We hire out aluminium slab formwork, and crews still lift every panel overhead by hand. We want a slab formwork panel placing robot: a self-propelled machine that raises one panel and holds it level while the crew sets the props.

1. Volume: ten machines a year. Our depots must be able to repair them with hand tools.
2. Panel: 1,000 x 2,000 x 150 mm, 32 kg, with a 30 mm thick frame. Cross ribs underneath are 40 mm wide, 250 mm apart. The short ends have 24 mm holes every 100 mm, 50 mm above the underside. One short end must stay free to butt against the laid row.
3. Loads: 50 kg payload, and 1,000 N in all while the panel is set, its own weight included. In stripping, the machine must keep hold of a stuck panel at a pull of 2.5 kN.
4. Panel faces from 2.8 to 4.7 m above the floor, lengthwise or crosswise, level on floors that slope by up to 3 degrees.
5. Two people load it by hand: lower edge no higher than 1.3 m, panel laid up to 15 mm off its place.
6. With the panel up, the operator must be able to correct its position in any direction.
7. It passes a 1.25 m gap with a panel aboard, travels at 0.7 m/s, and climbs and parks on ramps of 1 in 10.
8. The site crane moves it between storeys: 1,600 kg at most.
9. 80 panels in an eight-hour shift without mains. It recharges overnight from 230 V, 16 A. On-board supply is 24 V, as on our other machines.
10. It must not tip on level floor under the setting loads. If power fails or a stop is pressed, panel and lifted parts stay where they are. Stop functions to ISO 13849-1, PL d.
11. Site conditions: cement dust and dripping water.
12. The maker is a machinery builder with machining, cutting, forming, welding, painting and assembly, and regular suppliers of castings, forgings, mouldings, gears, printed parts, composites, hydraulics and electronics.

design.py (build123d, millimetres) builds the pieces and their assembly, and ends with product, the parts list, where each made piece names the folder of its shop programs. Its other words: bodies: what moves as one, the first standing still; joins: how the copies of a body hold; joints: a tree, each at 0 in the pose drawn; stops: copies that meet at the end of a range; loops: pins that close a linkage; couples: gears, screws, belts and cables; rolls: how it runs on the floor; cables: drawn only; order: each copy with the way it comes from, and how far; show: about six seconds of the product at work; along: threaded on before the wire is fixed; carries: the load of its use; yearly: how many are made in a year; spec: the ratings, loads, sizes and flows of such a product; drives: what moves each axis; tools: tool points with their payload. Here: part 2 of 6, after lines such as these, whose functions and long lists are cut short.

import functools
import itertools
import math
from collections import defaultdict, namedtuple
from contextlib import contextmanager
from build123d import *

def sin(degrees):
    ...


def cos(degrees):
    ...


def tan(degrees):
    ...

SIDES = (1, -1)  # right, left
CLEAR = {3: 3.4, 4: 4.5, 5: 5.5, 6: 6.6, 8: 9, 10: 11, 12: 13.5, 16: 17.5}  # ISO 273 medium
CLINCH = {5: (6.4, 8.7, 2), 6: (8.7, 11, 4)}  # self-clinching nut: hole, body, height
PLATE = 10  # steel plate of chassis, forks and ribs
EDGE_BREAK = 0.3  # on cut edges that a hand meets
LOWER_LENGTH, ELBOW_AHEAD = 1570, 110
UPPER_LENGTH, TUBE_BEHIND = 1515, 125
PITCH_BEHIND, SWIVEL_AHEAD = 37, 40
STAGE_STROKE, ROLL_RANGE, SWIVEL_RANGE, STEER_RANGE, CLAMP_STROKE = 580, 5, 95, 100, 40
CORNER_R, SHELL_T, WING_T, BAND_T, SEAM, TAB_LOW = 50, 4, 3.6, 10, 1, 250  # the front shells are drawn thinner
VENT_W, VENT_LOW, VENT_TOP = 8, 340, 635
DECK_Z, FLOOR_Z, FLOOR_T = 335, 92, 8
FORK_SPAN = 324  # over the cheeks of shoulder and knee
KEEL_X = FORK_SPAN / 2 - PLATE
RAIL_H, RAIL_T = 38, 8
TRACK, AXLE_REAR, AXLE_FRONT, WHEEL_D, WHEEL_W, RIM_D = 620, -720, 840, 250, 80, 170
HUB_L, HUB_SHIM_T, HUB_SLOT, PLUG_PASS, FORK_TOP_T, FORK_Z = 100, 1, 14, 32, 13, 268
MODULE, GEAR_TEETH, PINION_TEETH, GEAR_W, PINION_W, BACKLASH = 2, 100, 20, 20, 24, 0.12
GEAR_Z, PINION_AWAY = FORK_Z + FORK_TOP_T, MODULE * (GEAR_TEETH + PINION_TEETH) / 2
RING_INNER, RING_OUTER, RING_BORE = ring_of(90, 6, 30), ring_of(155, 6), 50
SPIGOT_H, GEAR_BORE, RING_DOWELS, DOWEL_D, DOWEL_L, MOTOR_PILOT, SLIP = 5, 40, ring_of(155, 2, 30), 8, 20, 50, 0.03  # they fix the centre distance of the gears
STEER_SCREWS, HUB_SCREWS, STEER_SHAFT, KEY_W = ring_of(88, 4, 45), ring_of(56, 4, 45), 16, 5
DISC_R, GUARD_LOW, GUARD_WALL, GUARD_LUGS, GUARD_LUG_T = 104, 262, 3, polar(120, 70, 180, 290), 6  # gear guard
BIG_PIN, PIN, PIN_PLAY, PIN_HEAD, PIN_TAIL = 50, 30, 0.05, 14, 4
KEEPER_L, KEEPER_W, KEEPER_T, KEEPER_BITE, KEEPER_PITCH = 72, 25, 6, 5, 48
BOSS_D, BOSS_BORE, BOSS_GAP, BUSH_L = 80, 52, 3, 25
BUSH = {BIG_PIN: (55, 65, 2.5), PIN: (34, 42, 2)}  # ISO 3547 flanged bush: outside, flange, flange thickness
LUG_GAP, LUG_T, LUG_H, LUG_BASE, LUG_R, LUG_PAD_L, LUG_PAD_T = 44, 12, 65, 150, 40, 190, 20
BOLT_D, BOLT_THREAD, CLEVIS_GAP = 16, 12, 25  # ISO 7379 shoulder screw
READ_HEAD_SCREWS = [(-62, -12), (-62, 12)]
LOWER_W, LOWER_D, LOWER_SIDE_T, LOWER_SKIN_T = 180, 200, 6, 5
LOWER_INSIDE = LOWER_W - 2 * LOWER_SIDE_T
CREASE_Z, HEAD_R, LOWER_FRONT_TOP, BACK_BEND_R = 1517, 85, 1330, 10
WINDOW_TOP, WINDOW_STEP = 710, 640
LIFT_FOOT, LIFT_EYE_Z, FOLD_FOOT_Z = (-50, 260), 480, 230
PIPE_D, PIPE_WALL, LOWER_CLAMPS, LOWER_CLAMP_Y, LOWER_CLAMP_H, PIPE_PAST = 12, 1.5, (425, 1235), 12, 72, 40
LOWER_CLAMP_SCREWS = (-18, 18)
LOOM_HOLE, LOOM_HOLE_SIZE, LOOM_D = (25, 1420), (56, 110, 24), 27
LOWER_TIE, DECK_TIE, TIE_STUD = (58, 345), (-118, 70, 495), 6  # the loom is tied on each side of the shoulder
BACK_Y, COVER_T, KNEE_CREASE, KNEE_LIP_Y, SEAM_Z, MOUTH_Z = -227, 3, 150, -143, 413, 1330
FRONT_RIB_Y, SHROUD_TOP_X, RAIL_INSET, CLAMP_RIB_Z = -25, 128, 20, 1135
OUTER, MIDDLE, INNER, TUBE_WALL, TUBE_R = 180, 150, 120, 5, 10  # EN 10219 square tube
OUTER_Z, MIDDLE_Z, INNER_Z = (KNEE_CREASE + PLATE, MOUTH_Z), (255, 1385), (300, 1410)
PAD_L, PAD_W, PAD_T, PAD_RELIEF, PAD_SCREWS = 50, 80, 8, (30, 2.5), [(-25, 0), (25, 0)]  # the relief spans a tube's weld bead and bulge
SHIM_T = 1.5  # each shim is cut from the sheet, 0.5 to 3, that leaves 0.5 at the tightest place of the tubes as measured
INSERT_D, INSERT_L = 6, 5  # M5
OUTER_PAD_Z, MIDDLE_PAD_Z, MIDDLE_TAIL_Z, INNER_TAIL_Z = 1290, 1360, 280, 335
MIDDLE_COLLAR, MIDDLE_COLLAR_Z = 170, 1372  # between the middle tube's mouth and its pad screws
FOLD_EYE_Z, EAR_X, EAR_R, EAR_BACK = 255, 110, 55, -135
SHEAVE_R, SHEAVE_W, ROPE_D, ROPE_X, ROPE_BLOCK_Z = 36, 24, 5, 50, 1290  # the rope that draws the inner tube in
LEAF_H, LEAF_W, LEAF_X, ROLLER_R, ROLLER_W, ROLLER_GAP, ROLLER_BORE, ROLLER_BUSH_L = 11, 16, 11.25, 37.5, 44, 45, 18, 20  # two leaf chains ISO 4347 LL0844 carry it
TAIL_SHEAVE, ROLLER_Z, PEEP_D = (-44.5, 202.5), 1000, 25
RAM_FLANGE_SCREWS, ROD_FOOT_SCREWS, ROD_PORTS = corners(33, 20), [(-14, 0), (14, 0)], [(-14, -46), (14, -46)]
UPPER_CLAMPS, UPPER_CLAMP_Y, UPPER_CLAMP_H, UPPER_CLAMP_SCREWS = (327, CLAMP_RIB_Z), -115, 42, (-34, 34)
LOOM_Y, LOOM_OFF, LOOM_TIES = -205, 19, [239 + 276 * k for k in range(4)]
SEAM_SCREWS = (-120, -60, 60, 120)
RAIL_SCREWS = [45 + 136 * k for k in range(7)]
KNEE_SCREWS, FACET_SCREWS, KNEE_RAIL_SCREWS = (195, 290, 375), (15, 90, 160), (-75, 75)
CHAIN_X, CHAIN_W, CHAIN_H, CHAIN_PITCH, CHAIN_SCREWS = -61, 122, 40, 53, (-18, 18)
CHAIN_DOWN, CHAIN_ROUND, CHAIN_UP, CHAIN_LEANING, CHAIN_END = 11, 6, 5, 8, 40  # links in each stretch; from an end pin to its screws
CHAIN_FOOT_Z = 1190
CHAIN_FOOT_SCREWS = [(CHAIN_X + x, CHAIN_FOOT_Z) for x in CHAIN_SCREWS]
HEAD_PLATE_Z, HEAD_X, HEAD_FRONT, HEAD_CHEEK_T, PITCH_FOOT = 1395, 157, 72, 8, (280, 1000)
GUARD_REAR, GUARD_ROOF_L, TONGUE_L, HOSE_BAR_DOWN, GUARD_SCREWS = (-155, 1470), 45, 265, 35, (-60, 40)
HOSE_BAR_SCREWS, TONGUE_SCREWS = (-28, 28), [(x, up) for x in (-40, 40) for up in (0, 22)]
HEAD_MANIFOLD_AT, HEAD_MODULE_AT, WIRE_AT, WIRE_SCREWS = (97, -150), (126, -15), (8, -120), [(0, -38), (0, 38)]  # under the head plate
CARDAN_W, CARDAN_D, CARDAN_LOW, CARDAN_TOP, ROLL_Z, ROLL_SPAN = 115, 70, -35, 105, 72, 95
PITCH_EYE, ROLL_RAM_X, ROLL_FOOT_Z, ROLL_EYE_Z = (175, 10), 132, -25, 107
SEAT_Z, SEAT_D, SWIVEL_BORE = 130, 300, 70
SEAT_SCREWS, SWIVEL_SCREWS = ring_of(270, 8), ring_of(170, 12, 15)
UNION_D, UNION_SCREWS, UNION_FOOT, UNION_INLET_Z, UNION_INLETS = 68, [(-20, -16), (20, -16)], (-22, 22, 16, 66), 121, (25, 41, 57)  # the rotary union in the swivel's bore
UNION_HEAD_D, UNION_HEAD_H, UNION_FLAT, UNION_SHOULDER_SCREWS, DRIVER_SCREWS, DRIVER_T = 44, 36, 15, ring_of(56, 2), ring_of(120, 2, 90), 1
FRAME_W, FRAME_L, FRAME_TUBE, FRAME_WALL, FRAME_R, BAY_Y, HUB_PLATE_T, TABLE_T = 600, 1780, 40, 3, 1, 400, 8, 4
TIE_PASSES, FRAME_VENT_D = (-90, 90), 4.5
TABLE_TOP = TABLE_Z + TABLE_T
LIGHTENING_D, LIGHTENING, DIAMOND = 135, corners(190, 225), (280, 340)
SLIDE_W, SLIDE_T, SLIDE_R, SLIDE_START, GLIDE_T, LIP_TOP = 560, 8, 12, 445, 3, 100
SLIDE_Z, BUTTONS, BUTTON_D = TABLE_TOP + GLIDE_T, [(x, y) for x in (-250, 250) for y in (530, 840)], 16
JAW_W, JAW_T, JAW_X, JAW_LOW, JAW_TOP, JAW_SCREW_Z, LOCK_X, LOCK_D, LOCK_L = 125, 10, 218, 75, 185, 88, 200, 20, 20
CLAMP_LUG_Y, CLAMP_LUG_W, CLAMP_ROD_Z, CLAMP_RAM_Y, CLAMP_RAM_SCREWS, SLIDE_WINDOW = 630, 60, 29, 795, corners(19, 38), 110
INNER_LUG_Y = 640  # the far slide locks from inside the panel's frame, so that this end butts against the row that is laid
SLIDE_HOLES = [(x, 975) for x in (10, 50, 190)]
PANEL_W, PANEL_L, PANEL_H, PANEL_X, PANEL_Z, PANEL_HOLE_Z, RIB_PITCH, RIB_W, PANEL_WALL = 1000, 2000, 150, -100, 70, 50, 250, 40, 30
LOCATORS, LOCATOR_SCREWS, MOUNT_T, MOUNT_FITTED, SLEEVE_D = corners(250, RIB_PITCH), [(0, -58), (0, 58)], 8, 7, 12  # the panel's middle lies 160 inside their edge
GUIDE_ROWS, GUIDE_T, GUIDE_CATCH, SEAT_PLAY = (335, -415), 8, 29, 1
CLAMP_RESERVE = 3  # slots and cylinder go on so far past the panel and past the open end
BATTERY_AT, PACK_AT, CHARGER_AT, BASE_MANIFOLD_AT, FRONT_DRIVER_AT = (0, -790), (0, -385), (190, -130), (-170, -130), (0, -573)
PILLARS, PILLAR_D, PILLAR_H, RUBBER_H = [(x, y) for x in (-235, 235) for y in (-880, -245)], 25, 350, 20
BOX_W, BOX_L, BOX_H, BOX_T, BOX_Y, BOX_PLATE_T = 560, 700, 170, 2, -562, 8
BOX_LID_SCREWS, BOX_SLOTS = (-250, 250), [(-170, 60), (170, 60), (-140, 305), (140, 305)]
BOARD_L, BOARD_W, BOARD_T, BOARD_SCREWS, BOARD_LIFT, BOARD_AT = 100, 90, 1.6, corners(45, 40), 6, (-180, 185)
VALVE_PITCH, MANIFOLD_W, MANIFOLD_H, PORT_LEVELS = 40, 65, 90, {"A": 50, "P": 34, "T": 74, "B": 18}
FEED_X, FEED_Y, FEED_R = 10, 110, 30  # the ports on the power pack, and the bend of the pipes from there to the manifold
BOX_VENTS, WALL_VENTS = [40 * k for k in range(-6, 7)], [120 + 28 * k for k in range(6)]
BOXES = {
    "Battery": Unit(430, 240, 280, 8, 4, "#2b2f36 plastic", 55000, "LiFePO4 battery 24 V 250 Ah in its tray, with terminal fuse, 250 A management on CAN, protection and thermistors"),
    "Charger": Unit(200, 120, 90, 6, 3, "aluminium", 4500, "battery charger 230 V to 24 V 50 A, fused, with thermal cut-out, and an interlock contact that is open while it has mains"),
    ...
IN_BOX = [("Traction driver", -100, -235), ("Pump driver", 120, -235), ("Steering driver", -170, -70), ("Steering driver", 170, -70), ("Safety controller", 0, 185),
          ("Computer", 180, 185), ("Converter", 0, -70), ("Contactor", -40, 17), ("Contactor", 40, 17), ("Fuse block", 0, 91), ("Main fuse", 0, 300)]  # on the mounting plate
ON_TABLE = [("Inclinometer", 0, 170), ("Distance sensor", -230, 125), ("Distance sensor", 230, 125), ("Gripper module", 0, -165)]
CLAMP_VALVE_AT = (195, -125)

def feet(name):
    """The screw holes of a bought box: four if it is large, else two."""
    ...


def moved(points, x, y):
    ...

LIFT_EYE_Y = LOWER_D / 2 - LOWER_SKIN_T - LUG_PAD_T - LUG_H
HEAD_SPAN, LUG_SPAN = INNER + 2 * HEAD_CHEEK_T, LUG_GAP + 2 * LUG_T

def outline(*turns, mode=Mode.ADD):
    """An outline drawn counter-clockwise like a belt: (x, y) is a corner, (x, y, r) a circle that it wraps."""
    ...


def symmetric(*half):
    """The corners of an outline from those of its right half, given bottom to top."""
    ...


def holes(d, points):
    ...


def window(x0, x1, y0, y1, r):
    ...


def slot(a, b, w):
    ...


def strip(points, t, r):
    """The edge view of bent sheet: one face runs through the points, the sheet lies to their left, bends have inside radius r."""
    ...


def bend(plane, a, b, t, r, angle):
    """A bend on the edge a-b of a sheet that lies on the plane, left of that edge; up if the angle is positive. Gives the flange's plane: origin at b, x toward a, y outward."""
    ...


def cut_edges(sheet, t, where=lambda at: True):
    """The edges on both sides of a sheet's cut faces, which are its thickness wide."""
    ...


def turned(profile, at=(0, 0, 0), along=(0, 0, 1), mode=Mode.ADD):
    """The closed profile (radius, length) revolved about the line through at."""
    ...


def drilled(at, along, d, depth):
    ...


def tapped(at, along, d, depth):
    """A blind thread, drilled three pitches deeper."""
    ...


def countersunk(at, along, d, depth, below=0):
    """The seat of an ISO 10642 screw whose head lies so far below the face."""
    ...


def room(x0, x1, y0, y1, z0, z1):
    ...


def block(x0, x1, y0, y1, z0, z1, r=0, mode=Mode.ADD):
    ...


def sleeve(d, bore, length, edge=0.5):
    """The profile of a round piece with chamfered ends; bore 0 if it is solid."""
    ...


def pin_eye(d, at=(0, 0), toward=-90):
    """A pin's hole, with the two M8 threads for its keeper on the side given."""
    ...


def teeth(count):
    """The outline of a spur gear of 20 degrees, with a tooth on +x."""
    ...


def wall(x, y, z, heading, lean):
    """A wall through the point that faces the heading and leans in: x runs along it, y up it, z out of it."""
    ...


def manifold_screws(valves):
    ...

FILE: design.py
@functools.cache
def make_lug_pad():
    with BuildPart() as part:
        with BuildSketch():
            RectangleRounded(LOWER_INSIDE, LUG_PAD_L, 20)
        extrude(amount=LUG_PAD_T)
    return part.part


# ================================================================ wheel units
@functools.cache
def make_fork_top(t=FORK_TOP_T):  # faced after welding
    with BuildPart() as part:
        with BuildSketch():
            Circle(DISC_R)  # it covers the gear from below
            holes(CLEAR[10], RING_INNER)
            holes(36, [(0, 0)])
            window(0, DISC_R - 12, -8, 8, 1)  # the motor cable leaves here
        extrude(amount=t)
    return part.part


@functools.cache
def make_fork_leg():
    top, notch = FORK_Z - WHEEL_D / 2, PLUG_PASS / 2
    with BuildPart() as part:
        with BuildSketch():
            outline((0, 0, 44), (60, top), (notch, top), (notch, top - PLUG_PASS), (-notch, top - PLUG_PASS), (-notch, top), (-60, top))  # the motor's plug passes the notch
            slot((0, 0), (0, -50), HUB_SLOT)  # and its cable rides up this slot
            holes(CLEAR[8], HUB_SCREWS)
        extrude(amount=PLATE)
    return part.part


@functools.cache
def make_hub_shim():  # fills the gap that lets the hub drive into its fork; cut from the sheet that suits the fork as welded
    with BuildPart() as part:
        with BuildSketch():
            Circle(40)
            slot((0, 0), (0, 50), HUB_SLOT)
            holes(CLEAR[8], HUB_SCREWS)
        extrude(amount=HUB_SHIM_T)
    return part.part


def gear_blank_profile(r, stock=0):
    """The spigot centres the gear in the slewing ring's bore."""
    spigot, top = (RING_BORE - SLIP) / 2 + stock, GEAR_W + SPIGOT_H
    return [(GEAR_BORE / 2, 0), (r, 0), (r, GEAR_W), (spigot, GEAR_W), (spigot, top - 1), (spigot - 1, top), (GEAR_BORE / 2, top)]


@functools.cache
def make_steering_gear():
    with BuildPart() as part:
        with BuildSketch():
            teeth(GEAR_TEETH)
            holes(GEAR_BORE, [(0, 0)])
            holes(CLEAR[10], RING_INNER)
        extrude(amount=GEAR_W)
        turned(gear_blank_profile(RING_BORE / 2 + 5))
    return part.part


KEYWAY_TO = STEER_SHAFT / 2 + 2.3  # DIN 6885 key 5 x 5


@functools.cache
def make_steering_pinion():
    with BuildPart() as part:
        with BuildSketch():
            teeth(PINION_TEETH)
            holes(STEER_SHAFT, [(0, 0)])
            Rectangle(KEYWAY_TO, KEY_W, align=(Align.MIN, Align.CENTER), mode=Mode.SUBTRACT)
        extrude(amount=PINION_W)
    return part.part


@functools.cache
def make_gear_guard():
    inside, pocket = DISC_R + 3, MODULE * (PINION_TEETH / 2 + 1) + 6
    with BuildPart() as part:
        with BuildSketch(Plane.XY.offset(GUARD_LOW)):
            outline((0, 0, inside + GUARD_WALL), (PINION_AWAY, 0, pocket + GUARD_WALL))
        extrude(amount=DECK_Z - GUARD_LOW)
        with BuildSketch(Plane.XY.offset(DECK_Z)):
            for lug in GUARD_LUGS:
                SlotCenterPoint((0, 0), lug, 16)
            holes(CLEAR[5], GUARD_LUGS)
        extrude(amount=-GUARD_LUG_T)
        with BuildSketch(Plane.XY.offset(GUARD_LOW + GUARD_WALL)):
            outline((0, 0, inside), (PINION_AWAY, 0, pocket))
        extrude(amount=DECK_Z, mode=Mode.SUBTRACT)
        drilled((0, 0, GUARD_LOW), (0, 0, 1), 2 * inside, GUARD_WALL)
    return part.part


# ================================================================ pins
PINS = {"Boom pin": (BIG_PIN, FORK_SPAN), "Elbow pin": (BIG_PIN, 2 * (EAR_X + PLATE)), "Head pin": (PIN, HEAD_SPAN), "Roll pin": (PIN, ROLL_SPAN), "Lug pin": (PIN, LUG_SPAN)}
KEEPER_SLOT, KEEPER_ROOT, KEEPER_PLAY = KEEPER_T + 0.2, 0.5, 0.6


def pin_profile(name):
    d, span = PINS[name]
    return sleeve(d - PIN_PLAY, 0, PIN_TAIL + span + PIN_HEAD, 1.5)


def pin(name):
    d, span = PINS[name]
    turned(pin_profile(name))
    groove = room(-d, d, -d, KEEPER_BITE + KEEPER_PLAY - d / 2, PIN_TAIL + span, PIN_TAIL + span + KEEPER_SLOT)
    add(groove.fillet(KEEPER_ROOT, groove.edges().filter_by(Axis.X)), mode=Mode.SUBTRACT)


@functools.cache
def make_boom_pin():
    with BuildPart() as part:
        pin("Boom pin")
    return part.part


@functools.cache
def make_elbow_pin():
    with BuildPart() as part:
        pin("Elbow pin")
    return part.part


@functools.cache
def make_head_pin():
    with BuildPart() as part:
        pin("Head pin")
    return part.part


@functools.cache
def make_roll_pin():
    with BuildPart() as part:
        pin("Roll pin")
    return part.part


@functools.cache
def make_lug_pin():
    with BuildPart() as part:
        pin("Lug pin")
    return part.part


@functools.cache
def make_keeper():
    with BuildPart() as part:
        with BuildSketch():
            RectangleRounded(KEEPER_L, KEEPER_W, 3)
            holes(CLEAR[8], [(s * KEEPER_PITCH / 2, 0) for s in SIDES])
        extrude(amount=KEEPER_T)
    return part.part


# ================================================================ lower boom
BACK_R = BACK_BEND_R + LOWER_SKIN_T
HEAD_FROM_CREASE = Vector(ELBOW_AHEAD + LOWER_D / 2, LOWER_LENGTH - CREASE_Z)
HEAD_SLOPE = math.degrees(math.atan2(HEAD_FROM_CREASE.Y, HEAD_FROM_CREASE.X) + math.asin(HEAD_R / HEAD_FROM_CREASE.length))


@functools.cache
def make_lower_side():
    half = LOWER_D / 2
    with BuildPart() as part:
        with BuildSketch():
            outline((0, 0, half), (half, LOWER_FRONT_TOP), (ELBOW_AHEAD, LOWER_LENGTH, HEAD_R), (BACK_R - half, CREASE_Z - BACK_R * tan((90 - HEAD_SLOPE) / 2), BACK_R))
            holes(BOSS_D + 0.4, [(0, 0), (ELBOW_AHEAD, LOWER_LENGTH)])
            window(LIFT_EYE_Y - 22, LIFT_EYE_Y + 42, LIFT_EYE_Z - 45, LIFT_EYE_Z + 45, 12)  # for the lift cylinder's pin and its keeper
            holes(6, [(LOWER_CLAMP_Y + y, z) for y in LOWER_CLAMP_SCREWS for z in LOWER_CLAMPS])
            holes(5, [LOWER_TIE])
            with Locations(LOOM_HOLE):
                RectangleRounded(*LOOM_HOLE_SIZE, mode=Mode.SUBTRACT)
        extrude(amount=LOWER_SIDE_T)
    return part.part


@functools.cache
def make_lower_back():
    half, slope = LOWER_D / 2, 195
    with BuildPart() as part:
        with BuildSketch(Plane.YZ):
            strip([(slope * cos(HEAD_SLOPE) - half, CREASE_Z + slope * sin(HEAD_SLOPE)), (-half, CREASE_Z), (-half, 0)], LOWER_SKIN_T, BACK_BEND_R)
        extrude(amount=LOWER_INSIDE / 2, both=True)
        for x, top in ((56, WINDOW_STEP), (40, WINDOW_TOP)):  # the lift cylinder enters here
            with BuildSketch(Plane.XZ.offset(half)):
                with Locations((0, top / 2 - 10)):
                    RectangleRounded(2 * x, top + 20, 5)
            extrude(amount=-LOWER_SKIN_T, mode=Mode.SUBTRACT)
        with BuildSketch(Plane.XZ.offset(half)):
            with Locations((0, 1160)):
                with GridLocations(36, 240, 2, 2):
                    SlotOverall(190, LOWER_SKIN_T, rotation=90)
                with GridLocations(36, 235, 2, 3):
                    Circle(3.25)
        extrude(amount=-LOWER_SKIN_T, mode=Mode.SUBTRACT)
    return part.part


@functools.cache
def make_lower_front():
    with BuildPart() as part:
        with BuildSketch():
            Rectangle(LOWER_INSIDE, LOWER_FRONT_TOP, align=(Align.CENTER, Align.MIN))
        extrude(amount=LOWER_SKIN_T)
    return part.part


BUSH_SEAT_L = BUSH_L + 2


def boss_profile(fork_x, stock=0):
    """A boss that turns between plates so far from the middle; the stock in its bush seats is bored out after welding."""
    length, mouth, seat = 2 * (fork_x - BOSS_GAP), BUSH[BIG_PIN][0] / 2 + 1, BUSH[BIG_PIN][0] / 2 - stock
    end = [(mouth, 0), (seat, mouth - seat), (seat, BUSH_SEAT_L), (BOSS_BORE / 2, BUSH_SEAT_L)]
    return sleeve(BOSS_D, 0, length, 1)[:4] + [(r, length - z) for r, z in end] + end[::-1]


@functools.cache
def make_boom_boss():
    with BuildPart() as part:
        turned(boss_profile(KEEL_X))
    return part.part


@functools.cache
def make_elbow_boss():
    with BuildPart() as part:
        turned(boss_profile(EAR_X))
    return part.part


def pipe(clamps):
    with BuildPart() as part:
        with BuildSketch():
            Circle(PIPE_D / 2)
            Circle(PIPE_D / 2 - PIPE_WALL, mode=Mode.SUBTRACT)
        extrude(amount=clamps[1] - clamps[0] + 2 * PIPE_PAST)
    return part.part


@functools.cache
def make_lower_pipe():
    return pipe(LOWER_CLAMPS)


@functools.cache
def make_upper_pipe():
    return pipe(UPPER_CLAMPS)


# ================================================================ upper boom
TAPER = math.degrees(math.atan2(FORK_SPAN / 2 - SHROUD_TOP_X, MOUTH_Z - SEAM_Z))
FACET = math.degrees(math.atan2(KNEE_LIP_Y - BACK_Y, KNEE_CREASE))  # how far the knee cover turns in
KNEE_X = KEEL_X + PLATE / 2
KNEE_BEND_R = 10
KNEE_COVER_SCREWS = [*((side * KNEE_X, z) for side in SIDES for z in KNEE_SCREWS), *((x, KNEE_SCREWS[0]) for x in KNEE_RAIL_SCREWS), *((x, SEAM_Z - PLATE / 2) for x in SEAM_SCREWS)]


def shroud_x(z):
    return FORK_SPAN / 2 - (z - SEAM_Z) * tan(TAPER)


def on_facet(down):
    return (BACK_Y + down * sin(FACET), KNEE_CREASE - down * cos(FACET))


def on_rail(along, side):
    return (side * (shroud_x(SEAM_Z + along * cos(TAPER)) - RAIL_INSET), SEAM_Z + along * cos(TAPER))


@functools.cache
def make_elbow_ear():
    with BuildPart() as part:
        with BuildSketch():
            outline((0, 0, EAR_R), (FRONT_RIB_Y, SEAM_Z - PLATE), (EAR_BACK, SEAM_Z - PLATE), (EAR_BACK, KNEE_CREASE), (-80, -28))
            pin_eye(BIG_PIN, toward=90)
            holes(CLEAR[5], READ_HEAD_SCREWS)
        extrude(amount=PLATE)
    return part.part


@functools.cache
def make_knee_cheek():
    front = EAR_BACK + PLATE
    with BuildPart() as part:
        with BuildSketch():
            outline((front, 0), (front, KNEE_CREASE), (FRONT_RIB_Y, UPPER_CLAMPS[0] - 20), (FRONT_RIB_Y, SEAM_Z), (BACK_Y, SEAM_Z),
                    (BACK_Y + KNEE_BEND_R, KNEE_CREASE + KNEE_BEND_R * tan(FACET / 2), KNEE_BEND_R), (KNEE_LIP_Y, 0))
            holes(6, [(UPPER_CLAMP_Y + y, UPPER_CLAMPS[0]) for y in UPPER_CLAMP_SCREWS])
            holes(5, [(LOOM_Y, LOOM_TIES[0])])
        extrude(amount=PLATE)
        for z in KNEE_SCREWS:
            tapped((BACK_Y, z, PLATE / 2), (1, 0, 0), 5, 10)
        for down in FACET_SCREWS:
            tapped((*on_facet(down), PLATE / 2), (cos(FACET), sin(FACET), 0), 5, 10)
    return part.part


LEAF_FEET, LEAF_ENDS = ([(side * LEAF_X, y) for side in SIDES] for y in (ROLLER_R, -49))


def port_window(room_round):
    """An opening round both ports in the foot of the telescope's rod."""
    x, y = ROD_PORTS[1]
    window(-x - room_round, x + room_round, y - room_round, y + room_round, room_round - 1)


@functools.cache
def make_boom_base():
    with BuildPart() as part:
        with BuildSketch():
            outline(*symmetric(*moved([(KEEL_X, BACK_Y + 2), (KEEL_X, EAR_BACK - 1), (EAR_X, EAR_BACK - 1), (EAR_X, FRONT_RIB_Y)], 0, TUBE_BEHIND)))
            holes(CLEAR[8], ROD_FOOT_SCREWS)
            port_window(14)
            holes(10, LEAF_FEET)
        extrude(amount=PLATE)
    return part.part


def tube_opening(size):
    RectangleRounded(size + 0.4, size + 0.4, TUBE_R + 0.2, mode=Mode.SUBTRACT)


RIB_BACK, RIB_FRONT = BACK_Y + TUBE_BEHIND, FRONT_RIB_Y + TUBE_BEHIND
RIB_WEB = -RIB_BACK - OUTER / 2
SEAM_RIB_SCREWS = [(-125, -50), (125, -50)]  # hold it while its edges are broken


@functools.cache
def make_seam_rib():
    with BuildPart() as part:
        with BuildSketch():
            outline(*symmetric((KEEL_X, RIB_BACK), (KEEL_X, RIB_FRONT)))
            tube_opening(OUTER)
            holes(CLEAR[6], SEAM_RIB_SCREWS)
        extrude(amount=PLATE)
        for x in (WIRE_AT[0], *SEAM_SCREWS):
            (drilled if abs(x) < OUTER / 2 else tapped)((x, RIB_BACK, PLATE / 2), (0, 1, 0), 5, RIB_WEB)
    return part.part


def shroud_rib(z):
    """A rib round the outer tube, notched for the cover rails."""
    x, notch = shroud_x(z) - COVER_T - 2, shroud_x(z) - RAIL_INSET - 11
    outline(*symmetric((notch, RIB_BACK), (notch, RIB_BACK + RAIL_T), (x, RIB_BACK + RAIL_T), (x, RIB_FRONT)))
    tube_opening(OUTER)


@functools.cache
def make_clamp_rib():
    middle = UPPER_CLAMP_Y + TUBE_BEHIND
    with BuildPart() as part:
        with BuildSketch():
            shroud_rib(CLAMP_RIB_Z)
            outline((-FORK_SPAN / 2, middle - 66), (-110, middle - 66), (-110, middle + 66), (-FORK_SPAN / 2, middle + 66))
        extrude(amount=PLATE)
        for y in UPPER_CLAMP_SCREWS:
            tapped((-FORK_SPAN / 2, middle + y, PLATE / 2), (1, 0, 0), 6, 12)
    return part.part


@functools.cache
def make_mouth_collar():
    with BuildPart() as part:
        with BuildSketch():
            shroud_rib(MOUTH_Z - PLATE / 2)
        extrude(amount=PLATE)
    return part.part


@functools.cache
def make_shroud_rail():
    with BuildPart() as part:
        with BuildSketch():
            outline((-10, 0.5), (10, 0.5), (10, MOUTH_Z - SEAM_Z), (-10, MOUTH_Z - SEAM_Z))
            holes(5, [(0, along) for along in RAIL_SCREWS])
        extrude(amount=RAIL_T)
    return part.part


@functools.cache
def make_knee_rail():
    with BuildPart() as part:
        with BuildSketch():
            Rectangle(2 * KEEL_X, 20)
            holes(5, [(x, 0) for x in KNEE_RAIL_SCREWS])
        extrude(amount=RAIL_T)
    return part.part


def shroud_sheet():
    r = 4
    low, top = SEAM_Z, MOUTH_Z
    edge = lambda z, side: (side * (shroud_x(z) - COVER_T - r), z)
    depth = FRONT_RIB_Y - BACK_Y - r
    with BuildPart() as part:
        with BuildSketch():
            outline(*symmetric(edge(low, 1), edge(top, 1)))
            holes(CLEAR[5], [on_rail(along, side) for along in RAIL_SCREWS for side in SIDES])
            holes(CLINCH[5][0], CHAIN_FOOT_SCREWS)
        extrude(amount=COVER_T)
        for a, b in ((edge(low, 1), edge(top, 1)), (edge(top, -1), edge(low, -1))):
            with BuildSketch(bend(Plane.XY, a, b, COVER_T, r, -90)):
                Rectangle(math.dist(a, b), depth, align=Align.MIN)
                if a[0] < 0:  # the clamp rib's ear carries a pipe clamp through this notch
                    window(CLAMP_RIB_Z - low - 9, CLAMP_RIB_Z - low + 9, 38, depth + 20, 3)
                    holes(CLINCH[5][0], [((z - low - (COVER_T + r) * sin(TAPER)) / cos(TAPER), LOOM_Y - BACK_Y - r) for z in LOOM_TIES[1:]])
            extrude(amount=COVER_T)
        split(bisect_by=Plane((0, low + SEAM, 0), z_dir=(0, 1, 0)))  # the seam to the knee cover
    return part.part


@functools.cache
def make_shroud():
    with BuildPart() as part:
        add(shroud_sheet())
        fillet(cut_edges(part, COVER_T), EDGE_BREAK)
    return part.part


def knee_cover_sheet():
    length = KNEE_CREASE / cos(FACET)
    with BuildPart() as part:
        with BuildSketch(Plane.YZ):
            strip([(KNEE_LIP_Y, 0), (BACK_Y, KNEE_CREASE), (BACK_Y, SEAM_Z)], COVER_T, KNEE_BEND_R)
        extrude(amount=FORK_SPAN / 2, both=True)
        with BuildSketch(Plane((0, KNEE_LIP_Y, 0), x_dir=(1, 0, 0), z_dir=(0, -cos(FACET), -sin(FACET)))):
            RectangleRounded(LOWER_W + 20, 100, 8)  # the lower boom's head turns in this notch
            with Locations(*[(side * KNEE_X, length - down) for side in SIDES for down in FACET_SCREWS]):
                Circle(CLEAR[5] / 2)
        extrude(amount=COVER_T, mode=Mode.SUBTRACT)
        for x, z in [*KNEE_COVER_SCREWS, (WIRE_AT[0], SEAM_Z - PLATE / 2)]:
            drilled((x, BACK_Y, z), (0, -1, 0), CLEAR[5], COVER_T)
    return part.part


@functools.cache
def make_knee_cover():
    with BuildPart() as part:
        add(knee_cover_sheet())
        chamfer(cut_edges(part, COVER_T), EDGE_BREAK)
    return part.part


# ---- telescope
def tube(size, span, pad_rows, peep_z=None):
    """A square tube, with a pair of holes in each wall for each row of pads: (height, diameter). Run out, the peep holes line up: the chains are checked and oiled there."""
    with BuildPart() as part:
        with BuildSketch(Plane.XY.offset(span[0])):
            RectangleRounded(size, size, TUBE_R)
            RectangleRounded(size - 2 * TUBE_WALL, size - 2 * TUBE_WALL, TUBE_R - TUBE_WALL, mode=Mode.SUBTRACT)
        extrude(amount=span[1] - span[0])
        for z, d in pad_rows:
            for face in tube_faces(size / 2, z):
                for x, y in PAD_SCREWS:
                    drilled(face.from_local_coords((x, y, 0)), -face.z_dir, d, TUBE_WALL)
        if peep_z:
            drilled((0, -size / 2, peep_z), (0, 1, 0), PEEP_D, size)
    return part.part


def tube_faces(out, z):
    return [wall(out * cos(a), out * sin(a), z, a, 0) for a in (0, 90, 180, 270)]


ROPE_BLOCK_SCREWS = (-14, 14)


@functools.cache
def make_outer_tube():
    with BuildPart() as part:
        add(tube(OUTER, OUTER_Z, [(OUTER_PAD_Z, CLEAR[5])]))
        for z in ROPE_BLOCK_SCREWS:
            drilled((ROPE_X + 6, -OUTER / 2, ROPE_BLOCK_Z + z), (0, 1, 0), CLEAR[6], TUBE_WALL)
    return part.part


@functools.cache
def make_middle_tube():
    return tube(MIDDLE, MIDDLE_Z, [(MIDDLE_TAIL_Z, 5), (MIDDLE_PAD_Z, CLEAR[5])], ROLLER_Z)


@functools.cache
def make_middle_collar():  # fillet-welded round the mouth, it backs the walls that the pads bear on
    with BuildPart() as part:
        with BuildSketch():
            RectangleRounded(MIDDLE_COLLAR, MIDDLE_COLLAR, TUBE_R + (MIDDLE_COLLAR - MIDDLE) / 2)
            tube_opening(MIDDLE)
        extrude(amount=PLATE)
    return part.part


@functools.cache
def make_inner_tube():
    return tube(INNER, INNER_Z, [(INNER_TAIL_Z, 5)], ROLLER_Z - STAGE_STROKE)


PAD_SINK = 1.2


def pad_blank():
    with BuildPart() as part:
        with BuildSketch():
            RectangleRounded(PAD_W, PAD_L, 4)
        extrude(amount=PAD_T)
    return part.part


def pad_relief(z):
    block(-PAD_RELIEF[0] / 2, PAD_RELIEF[0] / 2, -PAD_L, PAD_L, z, z + PAD_RELIEF[1], mode=Mode.SUBTRACT)


@functools.cache
def make_tail_pad():
    with BuildPart() as part:
        add(pad_blank())
        for x, y in PAD_SCREWS:
            countersunk((x, y, PAD_T), (0, 0, -1), 5, PAD_T, PAD_SINK)
        pad_relief(PAD_T - PAD_RELIEF[1])
    return part.part


@functools.cache
def make_mouth_pad():  # the tube's bead is dressed flat under it
    with BuildPart() as part:
        add(pad_blank())
        for x, y in PAD_SCREWS:
            drilled((x, y, 0), (0, 0, 1), INSERT_D, PAD_T)
        pad_relief(0)
    return part.part


@functools.cache
def make_pad_shim():
    with BuildPart() as part:
        with BuildSketch():
            RectangleRounded(PAD_W, PAD_L, 4)
            holes(CLEAR[5], PAD_SCREWS)
        extrude(amount=SHIM_T)
    return part.part


@functools.cache
def make_middle_tail():
    with BuildPart() as part:
        with BuildSketch():
            RectangleRounded(MIDDLE, MIDDLE, TUBE_R)
            holes(46, [(0, 0)])
            holes(CLEAR[8], RAM_FLANGE_SCREWS)
            window(-22, 22, -40, ROLLER_R + 8, 5)  # the rod's foot and the chains pass
            port_window(13)
            holes(12.5, [BACK_ANCHOR])
        extrude(amount=PLATE)
    return part.part


BACK_ANCHOR, ROLLER_RIM, FORK_OUT = (ROPE_X, TAIL_SHEAVE[0] + SHEAVE_R), 38, ROLLER_GAP / 2 + PLATE


@functools.cache
def make_inner_tail():
    with BuildPart() as part:
        with BuildSketch():
            RectangleRounded(INNER, INNER, TUBE_R)
            window(-27, 27, -ROLLER_RIM - 1, ROLLER_R + 8, 4)  # it passes over the roller and its screw
            window(-FORK_OUT - 13, FORK_OUT + 9, -18, 18, 4)
            holes(10.5, LEAF_ENDS)
            holes(8, [BACK_ANCHOR])
        extrude(amount=PLATE)
    return part.part


def sheave_lug(d):
    top = MIDDLE_Z[0] - PLATE - TAIL_SHEAVE[1]
    with BuildPart() as part:
        with BuildSketch():
            outline((0, 0, 17), (17, top), (-17, top))
            holes(d, [(0, 0)])
        extrude(amount=PLATE)
    return part.part


@functools.cache
def make_sheave_lug():
    return sheave_lug(BOLT_D)


@functools.cache
def make_sheave_lug_tapped():
    return sheave_lug(BOLT_THREAD)


GROOVE_W, LEAF_TRACK = 1.075 * ROPE_D, LEAF_W + 1


def sheave_profile():  # its rim runs too close to the outer tube for the rope to leave
    return sleeve(2 * SHEAVE_R + 6, BOLT_D + 0.1, SHEAVE_W)


def groove(root, z, w):
    turned([(root, z - w / 2), (2 * root, z - w / 2), (2 * root, z + w / 2), (root, z + w / 2)], mode=Mode.SUBTRACT)


@functools.cache
def make_sheave():
    middle = SHEAVE_R + (GROOVE_W - ROPE_D) / 2
    with BuildPart() as part:
        turned(sheave_profile())
        groove(middle, SHEAVE_W / 2, GROOVE_W)
        with Locations((0, 0, SHEAVE_W / 2)):
            Torus(middle, GROOVE_W / 2, mode=Mode.SUBTRACT)
    return part.part


def roller_profile():
    return sleeve(2 * ROLLER_RIM, ROLLER_BORE, ROLLER_W)


@functools.cache
def make_chain_roller():
    with BuildPart() as part:
        turned(roller_profile())
        for side in SIDES:
            groove(ROLLER_R - LEAF_H / 2, ROLLER_W / 2 + side * LEAF_X, LEAF_TRACK)
    return part.part


# ================================================================ head
HEAD_PLATE_TOP = HEAD_PLATE_Z + PLATE


@functools.cache
def make_head_plate():
    with BuildPart() as part:
        with BuildSketch():
            outline((-HEAD_X, -95), (-12, -95), (-12, -166), (30, -166), (30, -186), (HEAD_X, -186), (HEAD_X, HEAD_FRONT), (-HEAD_X, HEAD_FRONT))
            tube_opening(INNER)
            holes(8, moved([(x, -y) for x, y in manifold_screws(2)], *HEAD_MANIFOLD_AT))
            holes(4, moved([(v, u) for u, v in feet("Head module")], *HEAD_MODULE_AT) + moved(WIRE_SCREWS, *WIRE_AT))
            holes(50, [(-110, 10)])
        extrude(amount=PLATE)
        for side in SIDES:
            for y in GUARD_SCREWS:
                tapped((side * HEAD_X, y, PLATE / 2), (-side, 0, 0), 5, 10)
    return part.part


@functools.cache
def make_head_cheek():
    throat, axis = (112, HEAD_PLATE_TOP), (-PITCH_BEHIND, UPPER_LENGTH)
    with BuildPart() as part:
        with BuildSketch() as sketch:
            outline((-INNER / 2, HEAD_PLATE_TOP), throat, (116, MOUTH_Z), (*PITCH_FOOT, 38), (170, 1410, 60), (*axis, 42))
            fillet(sketch.vertices().sort_by_distance(throat)[0], 25)
            pin_eye(PIN, axis)
            pin_eye(PIN, PITCH_FOOT, 100)
        extrude(amount=HEAD_CHEEK_T)
    return part.part


TONGUE_LEAN, GUARD_R = 18, 5
GUARD_ROOF = Plane((0, *GUARD_REAR)).offset(-COVER_T)
TONGUE_ROOT = GUARD_ROOF.from_local_coords((0, 0, -GUARD_R)) + Vector(0, -cos(TONGUE_LEAN), sin(TONGUE_LEAN)) * GUARD_R

TONGUE = Plane(TONGUE_ROOT + Vector(CHAIN_X, 0, 0), x_dir=(1, 0, 0), z_dir=(0, -cos(TONGUE_LEAN), sin(TONGUE_LEAN)))  # its inner face, y up it
CHAIN_OFF = CHAIN_H / 2 + 3  # the pins of the energy chain stand so far off the shroud and the tongue
CHAIN_START = Vector(CHAIN_X, BACK_Y - COVER_T + TUBE_BEHIND - CHAIN_OFF, CHAIN_FOOT_Z - CHAIN_END)


def chain_headings(rolled=0):
    """How far each link is turned from straight down, once the loop has rolled up by so many links, as far as the leaning stretch."""
    return [0] * (CHAIN_DOWN - rolled) + [180 * k / CHAIN_ROUND for k in range(1, CHAIN_ROUND)] + [180] * (CHAIN_UP + rolled)


def chain_pins(headings):
    return list(itertools.accumulate((Vector(0, -sin(a), -cos(a)) * CHAIN_PITCH for a in headings), initial=CHAIN_START))


CHAIN_LEAN = TONGUE_LEAN + math.degrees(math.asin((TONGUE.to_local_coords(chain_pins(chain_headings())[-1]).Z + CHAIN_OFF) / (CHAIN_LEANING * CHAIN_PITCH)))
CHAIN_HEADINGS = chain_headings() + [180 + CHAIN_LEAN] * CHAIN_LEANING
CHAIN_PINS = chain_pins(CHAIN_HEADINGS)
CHAIN_END_DOWN = -TONGUE.to_local_coords(CHAIN_PINS[-1]).Y - CHAIN_END


def guard_sheet():
    half, (rear, top), low = HEAD_X - GUARD_R, GUARD_REAR, HEAD_PLATE_Z - 4
    front, bent = rear + GUARD_ROOF_L, top - COVER_T - GUARD_R
    flanks = {-1: [(120, 1430), (85, 1520), (-60, 1520), (front + 12, bent)], 1: [(85, 1425), (front + 12, 1445)]}  # the right one is low for the roll cylinder
    with BuildPart() as part:
        with BuildSketch(GUARD_ROOF):
            Rectangle(2 * half, GUARD_ROOF_L, align=(Align.CENTER, Align.MIN))
        extrude(amount=COVER_T)
        for side, a, b in ((1, (half, 0), (half, GUARD_ROOF_L)), (-1, (-half, GUARD_ROOF_L), (-half, 0))):
            bend(GUARD_ROOF, a, b, COVER_T, GUARD_R, -90)
            with BuildSketch(Plane.YZ.offset(side * (HEAD_X + COVER_T / 2))):
                outline((rear, bent), (rear, bent - 15), (-90, low), (85, low), *flanks[side], (front + 6, bent - 6), (front, bent - 6), (front, bent))
                holes(CLEAR[5], [(y, HEAD_PLATE_Z + PLATE / 2) for y in GUARD_SCREWS])
            extrude(amount=COVER_T / 2, both=True)
        with BuildSketch(bend(GUARD_ROOF, (CHAIN_X - CHAIN_W / 2, 0), (CHAIN_X + CHAIN_W / 2, 0), COVER_T, GUARD_R, TONGUE_LEAN - 90)):
            Rectangle(CHAIN_W, TONGUE_L, align=Align.MIN)
            holes(CLEAR[5], [(CHAIN_W / 2 + x, HOSE_BAR_DOWN) for x in HOSE_BAR_SCREWS] + [(CHAIN_W / 2 + x, CHAIN_END_DOWN - up) for x, up in TONGUE_SCREWS])
        extrude(amount=COVER_T)
    return part.part


@functools.cache
def make_head_guard():
    with BuildPart() as part:
        add(guard_sheet())
        chamfer(cut_edges(part, COVER_T, lambda at: at.X > 0 or abs(at.Y - GUARD_REAR[0]) > 1), EDGE_BREAK)  # the short edge left of the tongue is drawn square
    return part.part


# ================================================================ wrist
CLEVIS_OUT = CLEVIS_GAP / 2 + PLATE


@functools.cache
def make_cardan_block():
    with BuildPart() as part:
        with BuildSketch(Plane.XY.offset(CARDAN_LOW)):
            Rectangle(CARDAN_W, CARDAN_D)
        extrude(amount=CARDAN_TOP - CARDAN_LOW)
        drilled((-CARDAN_W / 2, 0, 0), (1, 0, 0), BUSH[PIN][0], CARDAN_W)
        drilled((0, -CARDAN_D / 2, ROLL_Z), (0, 1, 0), BUSH[PIN][0], CARDAN_D)
    return part.part


def pitch_lever(d):
    with BuildPart() as part:
        with BuildSketch():
            outline((CARDAN_D / 2, -22), (*PITCH_EYE, 18), (CARDAN_D / 2, 36))
            holes(d, [PITCH_EYE])
        extrude(amount=PLATE)
    return part.part


@functools.cache
def make_pitch_lever():
    return pitch_lever(BOLT_D)


@functools.cache
def make_pitch_lever_tapped():
    return pitch_lever(BOLT_THREAD)


def roll_arm(d):
    bridge = 55  # its underside clears the head cheek at the end of the pitch cylinder's stroke
    with BuildPart() as part:
        with BuildSketch():
            outline((CARDAN_W / 2, bridge), (86, bridge), (86, ROLL_FOOT_Z - 20), (ROLL_RAM_X, ROLL_FOOT_Z, 20), (108, 0), (108, 70), (84, 100), (CARDAN_W / 2, 100))
            holes(d, [(ROLL_RAM_X, ROLL_FOOT_Z)])
        extrude(amount=PLATE)
    return part.part


@functools.cache
def make_roll_arm():
    return roll_arm(BOLT_D)


@functools.cache
def make_roll_arm_tapped():
    return roll_arm(BOLT_THREAD)


def roll_lug(d):
    top = SEAT_Z - ROLL_EYE_Z
    with BuildPart() as part:
        with BuildSketch():
            outline((0, 0, 18), (16, top), (-20, top))
            holes(d, [(0, 0)])
        extrude(amount=PLATE)
    return part.part


@functools.cache
def make_roll_lug():
    return roll_lug(BOLT_D)


@functools.cache
def make_roll_lug_tapped():
    return roll_lug(BOLT_THREAD)


@functools.cache
def make_roll_fork():
    top = SEAT_Z - ROLL_Z
    with BuildPart() as part:
        with BuildSketch():
            outline((0, 0, 30), (50, 25), (50, top), (-50, top), (-50, 25))
            pin_eye(PIN, toward=90)
        extrude(amount=PLATE)
    return part.part


@functools.cache
def make_swivel_seat(t=PLATE):  # faced after welding
    with BuildPart() as part:
        with BuildSketch():
            outline((0, 0, SEAT_D / 2), (SEAT_D / 2 - 10, -SWIVEL_AHEAD - 18, 10))  # with an ear for the roll lugs
            holes(CLEAR[10], SEAT_SCREWS)
            holes(CLEAR[6], UNION_SCREWS)
            window(*(edge + side for edge, side in zip(UNION_FOOT, (-1, 1, -1, 1))), 4)  # the rotary union's foot passes in front of the fork
        extrude(amount=t)
    return part.part


# ================================================================ gripper
@functools.cache
def make_hub_plate():
    with BuildPart() as part:
        with BuildSketch():
            RectangleRounded(FRAME_W - 12, 2 * BAY_Y + FRAME_TUBE - 12, 5)
            holes(LIGHTENING_D, LIGHTENING)
            holes(CLEAR[10], SWIVEL_SCREWS)
            holes(SWIVEL_BORE, [(0, 0)])
            holes(5, DRIVER_SCREWS)
        extrude(amount=HUB_PLATE_T)
    return part.part


@functools.cache
def make_union_driver():  # turns the rotary union with the gripper, and gives where the two don't run true
    with BuildPart() as part:
        with BuildSketch():
            outline((*DRIVER_SCREWS[0], 8), (0, 0, UNION_D / 2), (*DRIVER_SCREWS[1], 8), (0, 0, UNION_D / 2))
            holes(UNION_HEAD_D + 2, [(0, 0)])
            holes(CLEAR[4], UNION_SHOULDER_SCREWS)
            holes(CLEAR[5], DRIVER_SCREWS)
        extrude(amount=DRIVER_T)
    return part.part


HUB_RIB_T, HUB_RIB_H = 5, 17


@functools.cache
def make_hub_rib():
    half = math.hypot(*DIAMOND) / 2 - 15
    with BuildPart() as part:
        with BuildSketch():
            outline(*symmetric((half, 0), (half, 5), (half - 60, HUB_RIB_H)))
        extrude(amount=HUB_RIB_T)
    return part.part


def frame_tube(length, mitred=False):
    """With mitres, the length is that of its outer side, +x."""
    with BuildPart() as part:
        with BuildSketch():
            RectangleRounded(FRAME_TUBE, FRAME_TUBE, FRAME_R)
            Rectangle(FRAME_TUBE - 2 * FRAME_WALL, FRAME_TUBE - 2 * FRAME_WALL, mode=Mode.SUBTRACT)
        extrude(amount=length / 2, both=True)
        for end in SIDES if mitred else ():
            split(bisect_by=Plane((FRAME_TUBE / 2, 0, end * length / 2), z_dir=(1, 0, -end)))
    return part.part


@functools.cache
def make_frame_rail():
    with BuildPart() as part:
        add(frame_tube(FRAME_L, True))
        for side in SIDES:  # the closed frame vents into its ties while it is welded
            drilled((-FRAME_TUBE / 2, 0, side * BAY_Y), (1, 0, 0), FRAME_VENT_D, FRAME_WALL)
    return part.part


@functools.cache
def make_frame_end():
    return frame_tube(FRAME_W, True)


@functools.cache
def make_frame_tie():
    with BuildPart() as part:
        add(frame_tube(FRAME_W - 2 * FRAME_TUBE))
        for z in TIE_PASSES:  # lines pass here
            drilled((-FRAME_TUBE / 2, 0, z), (1, 0, 0), 22, FRAME_TUBE)
    return part.part


def both_ends(points):
    return [(end * x, end * y) for end in SIDES for x, y in points]


RAM_ORIGINS = {"far": CLAMP_LUG_Y + INNER_LUG_Y, "near": 0}  # both clamp cylinders point forward: their springs push both slides that way


def at_rams(points):
    return [(-x, origin - y) for origin in RAM_ORIGINS.values() for x, y in points]


TABLE_NUTS = {6: both_ends(BUTTONS) + [p for at in LOCATORS for p in moved(LOCATOR_SCREWS, *at)] + moved(feet("Clamp valve"), *CLAMP_VALVE_AT), 5: at_rams(moved(CLAMP_RAM_SCREWS, 0, CLAMP_RAM_Y))}


@functools.cache
def make_gripper_table():
    with BuildPart() as part:
        with BuildSketch():
            RectangleRounded(FRAME_W + 16, FRAME_L, 5)
            outline((190, -725, 10), (190, -450, 10), (-40, -560, 120), (-180, -725, 10), mode=Mode.SUBTRACT)
            window(-190, -70, 560, 735, 8)
            window(-40, 190, 560, 735, 8)
            holes(220, [(0, 0)])
            for d, points in TABLE_NUTS.items():
                holes(CLINCH[d][0], points)
            holes(4, [p for name, x, y in ON_TABLE for p in moved(feet(name), x, y)])
        extrude(amount=TABLE_T)
    return part.part


JAW_SCREWS = [(side * JAW_X + x, JAW_SCREW_Z) for side in SIDES for x in (-40, 40)]
JAW_FACE = {1: PANEL_L / 2, -1: PANEL_L / 2 - PANEL_WALL}  # by the way a slide opens: outward, or inward


def slide_sheet(opens, lug_y):
    """A slide with its lip bent up for the jaws, and a lug bent down for its cylinder."""
    lip = JAW_FACE[opens] + (JAW_T if opens > 0 else -JAW_T - SLIDE_T)
    end, root, half = lip - SLIDE_R, lug_y + opens * SLIDE_R, CLAMP_LUG_W / 2
    with BuildPart() as part:
        with BuildSketch():
            outline(*symmetric((SLIDE_W / 2 - 10, SLIDE_START + 10, 10), (SLIDE_W / 2, end)))
            edge = symmetric((110, lug_y - opens * SLIDE_WINDOW), (110, root + opens * 8), (half, root + opens * 8), (half, root))
            outline(*edge[::opens], mode=Mode.SUBTRACT)
            for x, y in BUTTONS:
                slot((x, y - opens * (CLAMP_STROKE + CLAMP_RESERVE)), (x, y + opens * CLAMP_RESERVE), BUTTON_D + 0.4)
            if opens > 0:
                holes(CLEAR[6], SLIDE_HOLES)
        extrude(amount=SLIDE_T)
        with BuildSketch(bend(Plane.XY, (SLIDE_W / 2, end), (-SLIDE_W / 2, end), SLIDE_T, SLIDE_R, 90)):
            low = SLIDE_Z + SLIDE_T + SLIDE_R
            Rectangle(SLIDE_W, LIP_TOP - low, align=Align.MIN)
            holes(CLEAR[6], [(SLIDE_W / 2 + x, z - low) for x, z in JAW_SCREWS])
        extrude(amount=SLIDE_T)
        with BuildSketch(bend(Plane.XY, (-opens * half, root), (opens * half, root), SLIDE_T, SLIDE_R, -90)):
            top = SLIDE_Z - SLIDE_R
            Rectangle(CLAMP_LUG_W, top - CLAMP_ROD_Z + 13, align=Align.MIN)
            holes(CLEAR[6], [(half, top - CLAMP_ROD_Z)])
        extrude(amount=SLIDE_T)
    return part.part


LIP_SEATS = [(x, JAW_FACE[1] + JAW_T + SLIDE_T, z - SLIDE_Z) for x, z in JAW_SCREWS]


@functools.cache
def make_clamp_slide():
    with BuildPart() as part:
        add(slide_sheet(1, CLAMP_LUG_Y))
        chamfer(cut_edges(part, SLIDE_T), EDGE_BREAK)
        for at in LIP_SEATS:
            countersunk(at, (0, -1, 0), 6, SLIDE_T)
    return part.part


@functools.cache
def make_inner_slide():
    with BuildPart() as part:
        add(slide_sheet(-1, INNER_LUG_Y))
        chamfer(cut_edges(part, SLIDE_T), EDGE_BREAK)
    return part.part


@functools.cache
def make_jaw():  # turned over for the other hand
    with BuildPart() as part:
        with BuildSketch():
            with Locations((0, (JAW_LOW + JAW_TOP) / 2)):
                RectangleRounded(JAW_W, JAW_TOP - JAW_LOW, 4)
            holes(6, [(x, JAW_SCREW_Z) for x in (-40, 40)])
            holes(CLEAR[6], [(LOCK_X - JAW_X, PANEL_Z + PANEL_HOLE_Z)])
        extrude(amount=JAW_T / 2, both=True)
    return part.part


def lock_pin_profile():
    r = LOCK_D / 2
    return [(r - 0.5, 0), (r, 0.5), (r, LOCK_L - 12), (4, LOCK_L), (0, LOCK_L), (0, 0)]


@functools.cache
def make_lock_pin():  # enters a hole in the panel's frame
    with BuildPart() as part:
        turned(lock_pin_profile())
        tapped((0, 0, 0), (0, 0, 1), 6, 12)
    return part.part


BUTTON_NECK, BUTTON_HEAD = GLIDE_T + SLIDE_T + 0.4, 3


def guide_button_profile():
    bore, length = CLEAR[6] / 2, BUTTON_NECK + BUTTON_HEAD
    return [(15, 0), (15, BUTTON_HEAD), (BUTTON_D / 2, BUTTON_HEAD), (BUTTON_D / 2, length), (bore, length), (bore, 0)]


@functools.cache
def make_guide_button():
    with BuildPart() as part:
        turned(guide_button_profile())
    return part.part


@functools.cache
def make_glide_washer():
    with BuildPart() as part:
        with BuildSketch():
            Circle(20)
            holes(BUTTON_D + 0.4, [(0, 0)])
        extrude(amount=GLIDE_T)
    return part.part


LOCATOR_W, LOCATOR_L, LOCATOR_H, LOCATOR_HORN, FUNNEL, FUNNEL_H, FUNNEL_CATCH = 25, 140, 76, 47, RIB_W / 2 + SEAT_PLAY, 50, 20
LOCATOR_FLOOR = PANEL_Z - TABLE_TOP - MOUNT_FITTED


@functools.cache
def make_rubber_mount():
    with BuildPart() as part:
        with BuildSketch():
            RectangleRounded(LOCATOR_W, LOCATOR_L, 3)
            holes(SLEEVE_D + 0.4, LOCATOR_SCREWS)
        extrude(amount=MOUNT_T)
    return part.part


def locator_blank():
    with BuildPart() as part:
        with BuildSketch(Plane.YZ):
            outline(*symmetric((LOCATOR_L / 2, 0), (LOCATOR_L / 2, LOCATOR_FLOOR), (LOCATOR_HORN, LOCATOR_FLOOR), (LOCATOR_HORN, LOCATOR_H), (FUNNEL + FUNNEL_CATCH, LOCATOR_H),
                               (FUNNEL, LOCATOR_H - FUNNEL_H), (FUNNEL, LOCATOR_FLOOR)))
        extrude(amount=LOCATOR_W / 2, both=True)
    return part.part


@functools.cache
def make_locating_block():  # its funnel takes a rib of the panel
    with BuildPart() as part:
        add(locator_blank())
        for x, y in LOCATOR_SCREWS:
            drilled((x, y, 0), (0, 0, 1), SLEEVE_D + 0.4, LOCATOR_FLOOR)
    return part.part


@functools.cache
def make_side_guide():  # its horns centre the panel by the inside of its long frames
    foot, low, land, bar, top = SLIDE_W / 2, 44, 54, 74, 104
    right, left = (PANEL_X + side * (PANEL_W / 2 - PANEL_WALL - SEAT_PLAY) for side in SIDES)
    horn = lambda x, side: [(side * foot, 0), (side * (foot + 50), low), (x, low), (x, land), (x - side * GUIDE_CATCH, top), (x - side * 55, top), (x - side * 75, bar)]
    with BuildPart() as part:
        with BuildSketch():
            outline(*horn(right, 1), *horn(left, -1)[::-1])
            for x in (-170, 0, 170):
                slot((x - 55, bar / 2), (x + 55, bar / 2), 36)
        extrude(amount=GUIDE_T)
    return part.part


# ================================================================ hydraulics and electrics
PORT, PORT_PITCH, PORT_STUD, PORT_DEEP, PORT_SPOT, PORT_SPOT_DEEP = 12, 1.5, 11, 14, 20, 0.5  # ISO 9974-1 port M12 x 1.5: the stud seals on its spot face
# Four-way cartridge cavity C-10-4: thread 7/8-14 UNF under an SAE J1926 O-ring seat, then a reamed step with a lead-in for each seal.
CAVITY_THREAD, CAVITY_PITCH, CAVITY_THREAD_L, CAVITY_SEAT, SEAT_ANGLE, LEAD_IN = 22.225, 25.4 / 14, 14, 23.9, 15, 30
CAVITY_STEPS = [(20.4, 22.2), (19.05, 38.1), (17.48, 54), (15.88, 63.5)]  # diameter, and the depth to which it goes
CAVITY_NOSE, CAVITY_DEEP, CROSS_HOLE, PRESSURE_GALLERY, TANK_GALLERY = 12, 78, 6.3, 7.5, 10
SEAT_DEEP = (CAVITY_SEAT - CAVITY_THREAD) / 2 / tan(SEAT_ANGLE)


def valve_spots(valves):
    return [(k - (valves - 1) / 2) * VALVE_PITCH for k in range(valves)]


def manifold_length(valves):
    return (valves + 1) * VALVE_PITCH


def manifold_ports(valves):
    """(mouth, direction, passage, depth): the A and B ports of each valve, then the P and T galleries from each end, and on the head a port into T for the clamps' drain."""
    half = manifold_length(valves) / 2
    cross = lambda x, p: ((x, MANIFOLD_W / 2, MANIFOLD_H - PORT_LEVELS[p]), (0, -1, 0), CROSS_HOLE, MANIFOLD_W / 2)
    galleries = [((side * half, 0, MANIFOLD_H - PORT_LEVELS[p]), (-side, 0, 0), d, half + 2) for side in SIDES for p, d in (("P", PRESSURE_GALLERY), ("T", TANK_GALLERY))]
    return [cross(x, p) for x in valve_spots(valves) for p in "AB"] + galleries + [cross(0, "T")] * (valves == 2)


def cavity_profile():
    points = [(0, 0), (CAVITY_SEAT / 2, 0), (CAVITY_THREAD / 2, SEAT_DEEP), (CAVITY_THREAD / 2, CAVITY_THREAD_L), (CAVITY_STEPS[0][0] / 2, CAVITY_THREAD_L)]
    for (d, depth), (below, _) in zip(CAVITY_STEPS, CAVITY_STEPS[1:]):
        points += [(d / 2, depth), (below / 2, depth + (d - below) / 2 / tan(LEAD_IN))]
    (d, depth), r = CAVITY_STEPS[-1], CAVITY_NOSE / 2
    return points + [(d / 2, depth), (r, depth), (r, CAVITY_DEEP), (0, CAVITY_DEEP + r / tan(70))]


def manifold(valves):
    Box(manifold_length(valves), MANIFOLD_W, MANIFOLD_H, align=(Align.CENTER, Align.CENTER, Align.MIN))
    for x in valve_spots(valves):
        turned(cavity_profile(), (x, 0, MANIFOLD_H), (0, 0, -1), Mode.SUBTRACT)
    core, floor = (PORT - PORT_PITCH) / 2, PORT_DEEP + 2 * PORT_PITCH
    for at, along, d, depth in manifold_ports(valves):
        turned([(0, 0), (PORT_SPOT / 2, 0), (PORT_SPOT / 2, PORT_SPOT_DEEP), (PORT / 2, PORT_SPOT_DEEP), (PORT / 2, PORT_DEEP), (core, PORT_DEEP), (core, floor),
                (d / 2, floor + (core - d / 2) / tan(70)), (d / 2, depth), (0, depth + d / 2 / tan(59))], at, along, Mode.SUBTRACT)
    for x, y in manifold_screws(valves):
        drilled((x, y, 0), (0, 0, 1), CLEAR[8], MANIFOLD_H)


@functools.cache
def make_base_manifold():
    with BuildPart() as part:
        manifold(4)
    return part.part


@functools.cache
def make_head_manifold():
    with BuildPart() as part:
        manifold(2)
    return part.part


PIPE_SEAT = 14  # a pipe's end lies so far from the port
FEED_LEGS = (BASE_MANIFOLD_AT[1] - PACK_AT[1] - FEED_Y - PIPE_SEAT, PACK_AT[0] + FEED_X - BASE_MANIFOLD_AT[0] - manifold_length(4) / 2 + PORT_SPOT_DEEP - PIPE_SEAT)


@functools.cache
def make_feed_pipe():  # pressure and tank, from the power pack to the base manifold
    ahead, left = FEED_LEGS
    with BuildPart() as part:
        with BuildLine() as middle:
            FilletPolyline((0, 0), (0, ahead), (-left, ahead), radius=FEED_R)
        with BuildSketch(Plane.XZ):
            Circle(PIPE_D / 2)
            Circle(PIPE_D / 2 - PIPE_WALL, mode=Mode.SUBTRACT)
        sweep(path=middle.line)
    return part.part


BOX_R, BOX_SLOT, BOX_SCREW_Z = 2, (130, 44, 15), BOX_H - 12
BOX_FEET = moved(PILLARS, 0, -BOX_Y)


def tray(w, length, h, hole_d, hole_z, vents=()):
    """A sheet with four walls bent up, h high, two holes in each long wall and vents high in the short ones."""
    x, y, low = w / 2 - BOX_T - BOX_R, length / 2 - BOX_T - BOX_R, BOX_T + BOX_R
    rim = [(x, -y), (x, y), (-x, y), (-x, -y)]
    with BuildPart() as part:
        with BuildSketch():
            Rectangle(2 * x, 2 * y)
        extrude(amount=BOX_T)
        for a, b in zip(rim, rim[1:] + rim[:1]):
            span = math.dist(a, b)
            with BuildSketch(bend(Plane.XY, a, b, BOX_T, BOX_R, 90)):
                Rectangle(span, h - low, align=Align.MIN)
                if a[0] == b[0]:
                    holes(hole_d, [(span / 2 + u, hole_z - low) for u in BOX_LID_SCREWS])
                for u in vents if a[1] == b[1] else ():
                    slot((span / 2 + u, h - 95), (span / 2 + u, h - 40), VENT_W)
            extrude(amount=BOX_T)
    return part.part


@functools.cache
def make_control_box():
    with BuildPart() as part:
        add(tray(BOX_W, BOX_L, BOX_H, CLINCH[5][0], BOX_SCREW_Z, BOX_VENTS))
        with BuildSketch():
            with Locations(*BOX_SLOTS):
                RectangleRounded(*BOX_SLOT)
            with Locations(*BOX_FEET):
                Circle(CLEAR[8] / 2)
        extrude(amount=BOX_T, mode=Mode.SUBTRACT)
    return part.part


@functools.cache
def make_control_box_lid():
    return tray(BOX_W + 2 * BOX_T, BOX_L + 2 * BOX_T + 1, 28, CLEAR[5], BOX_H + BOX_T + BOX_R - BOX_SCREW_Z)


@functools.cache
def make_mounting_plate():
    with BuildPart() as part:
        with BuildSketch():
            RectangleRounded(BOX_W - 16, BOX_L - 16, 10)
            with Locations(*BOX_SLOTS):
                RectangleRounded(*BOX_SLOT, mode=Mode.SUBTRACT)
            holes(CLEAR[8], BOX_FEET)
            holes(3, moved(BOARD_SCREWS, *BOARD_AT))
            for name, x, y in IN_BOX:
                holes(BOXES[name].screw, moved(feet(name), x, y))
        extrude(amount=BOX_PLATE_T)
    return part.part


@functools.cache
def make_node_board():
    with BuildPart() as part:
        with BuildSketch():
            Rectangle(BOARD_L, BOARD_W)
            holes(3.2, BOARD_SCREWS)
        extrude(amount=BOARD_T)
    return part.part


# ================================================================ bought pieces
UP, DOWN = (0, 0, 1), (0, 0, -1)
SCREW_KINDS = {"Cap screw": "ISO4762", "Button screw": "ISO7380", "Sunk screw": "ISO10642", "Bolt": "ISO4017"}
CAP_HEAD, BUTTON_DOME = {3: 5.5, 4: 7, 5: 8.5, 6: 10, 8: 13, 10: 16, 12: 18}, {4: (7.6, 2.2), 5: (9.5, 2.75), 6: (10.5, 3.3), 8: (14, 4.4)}
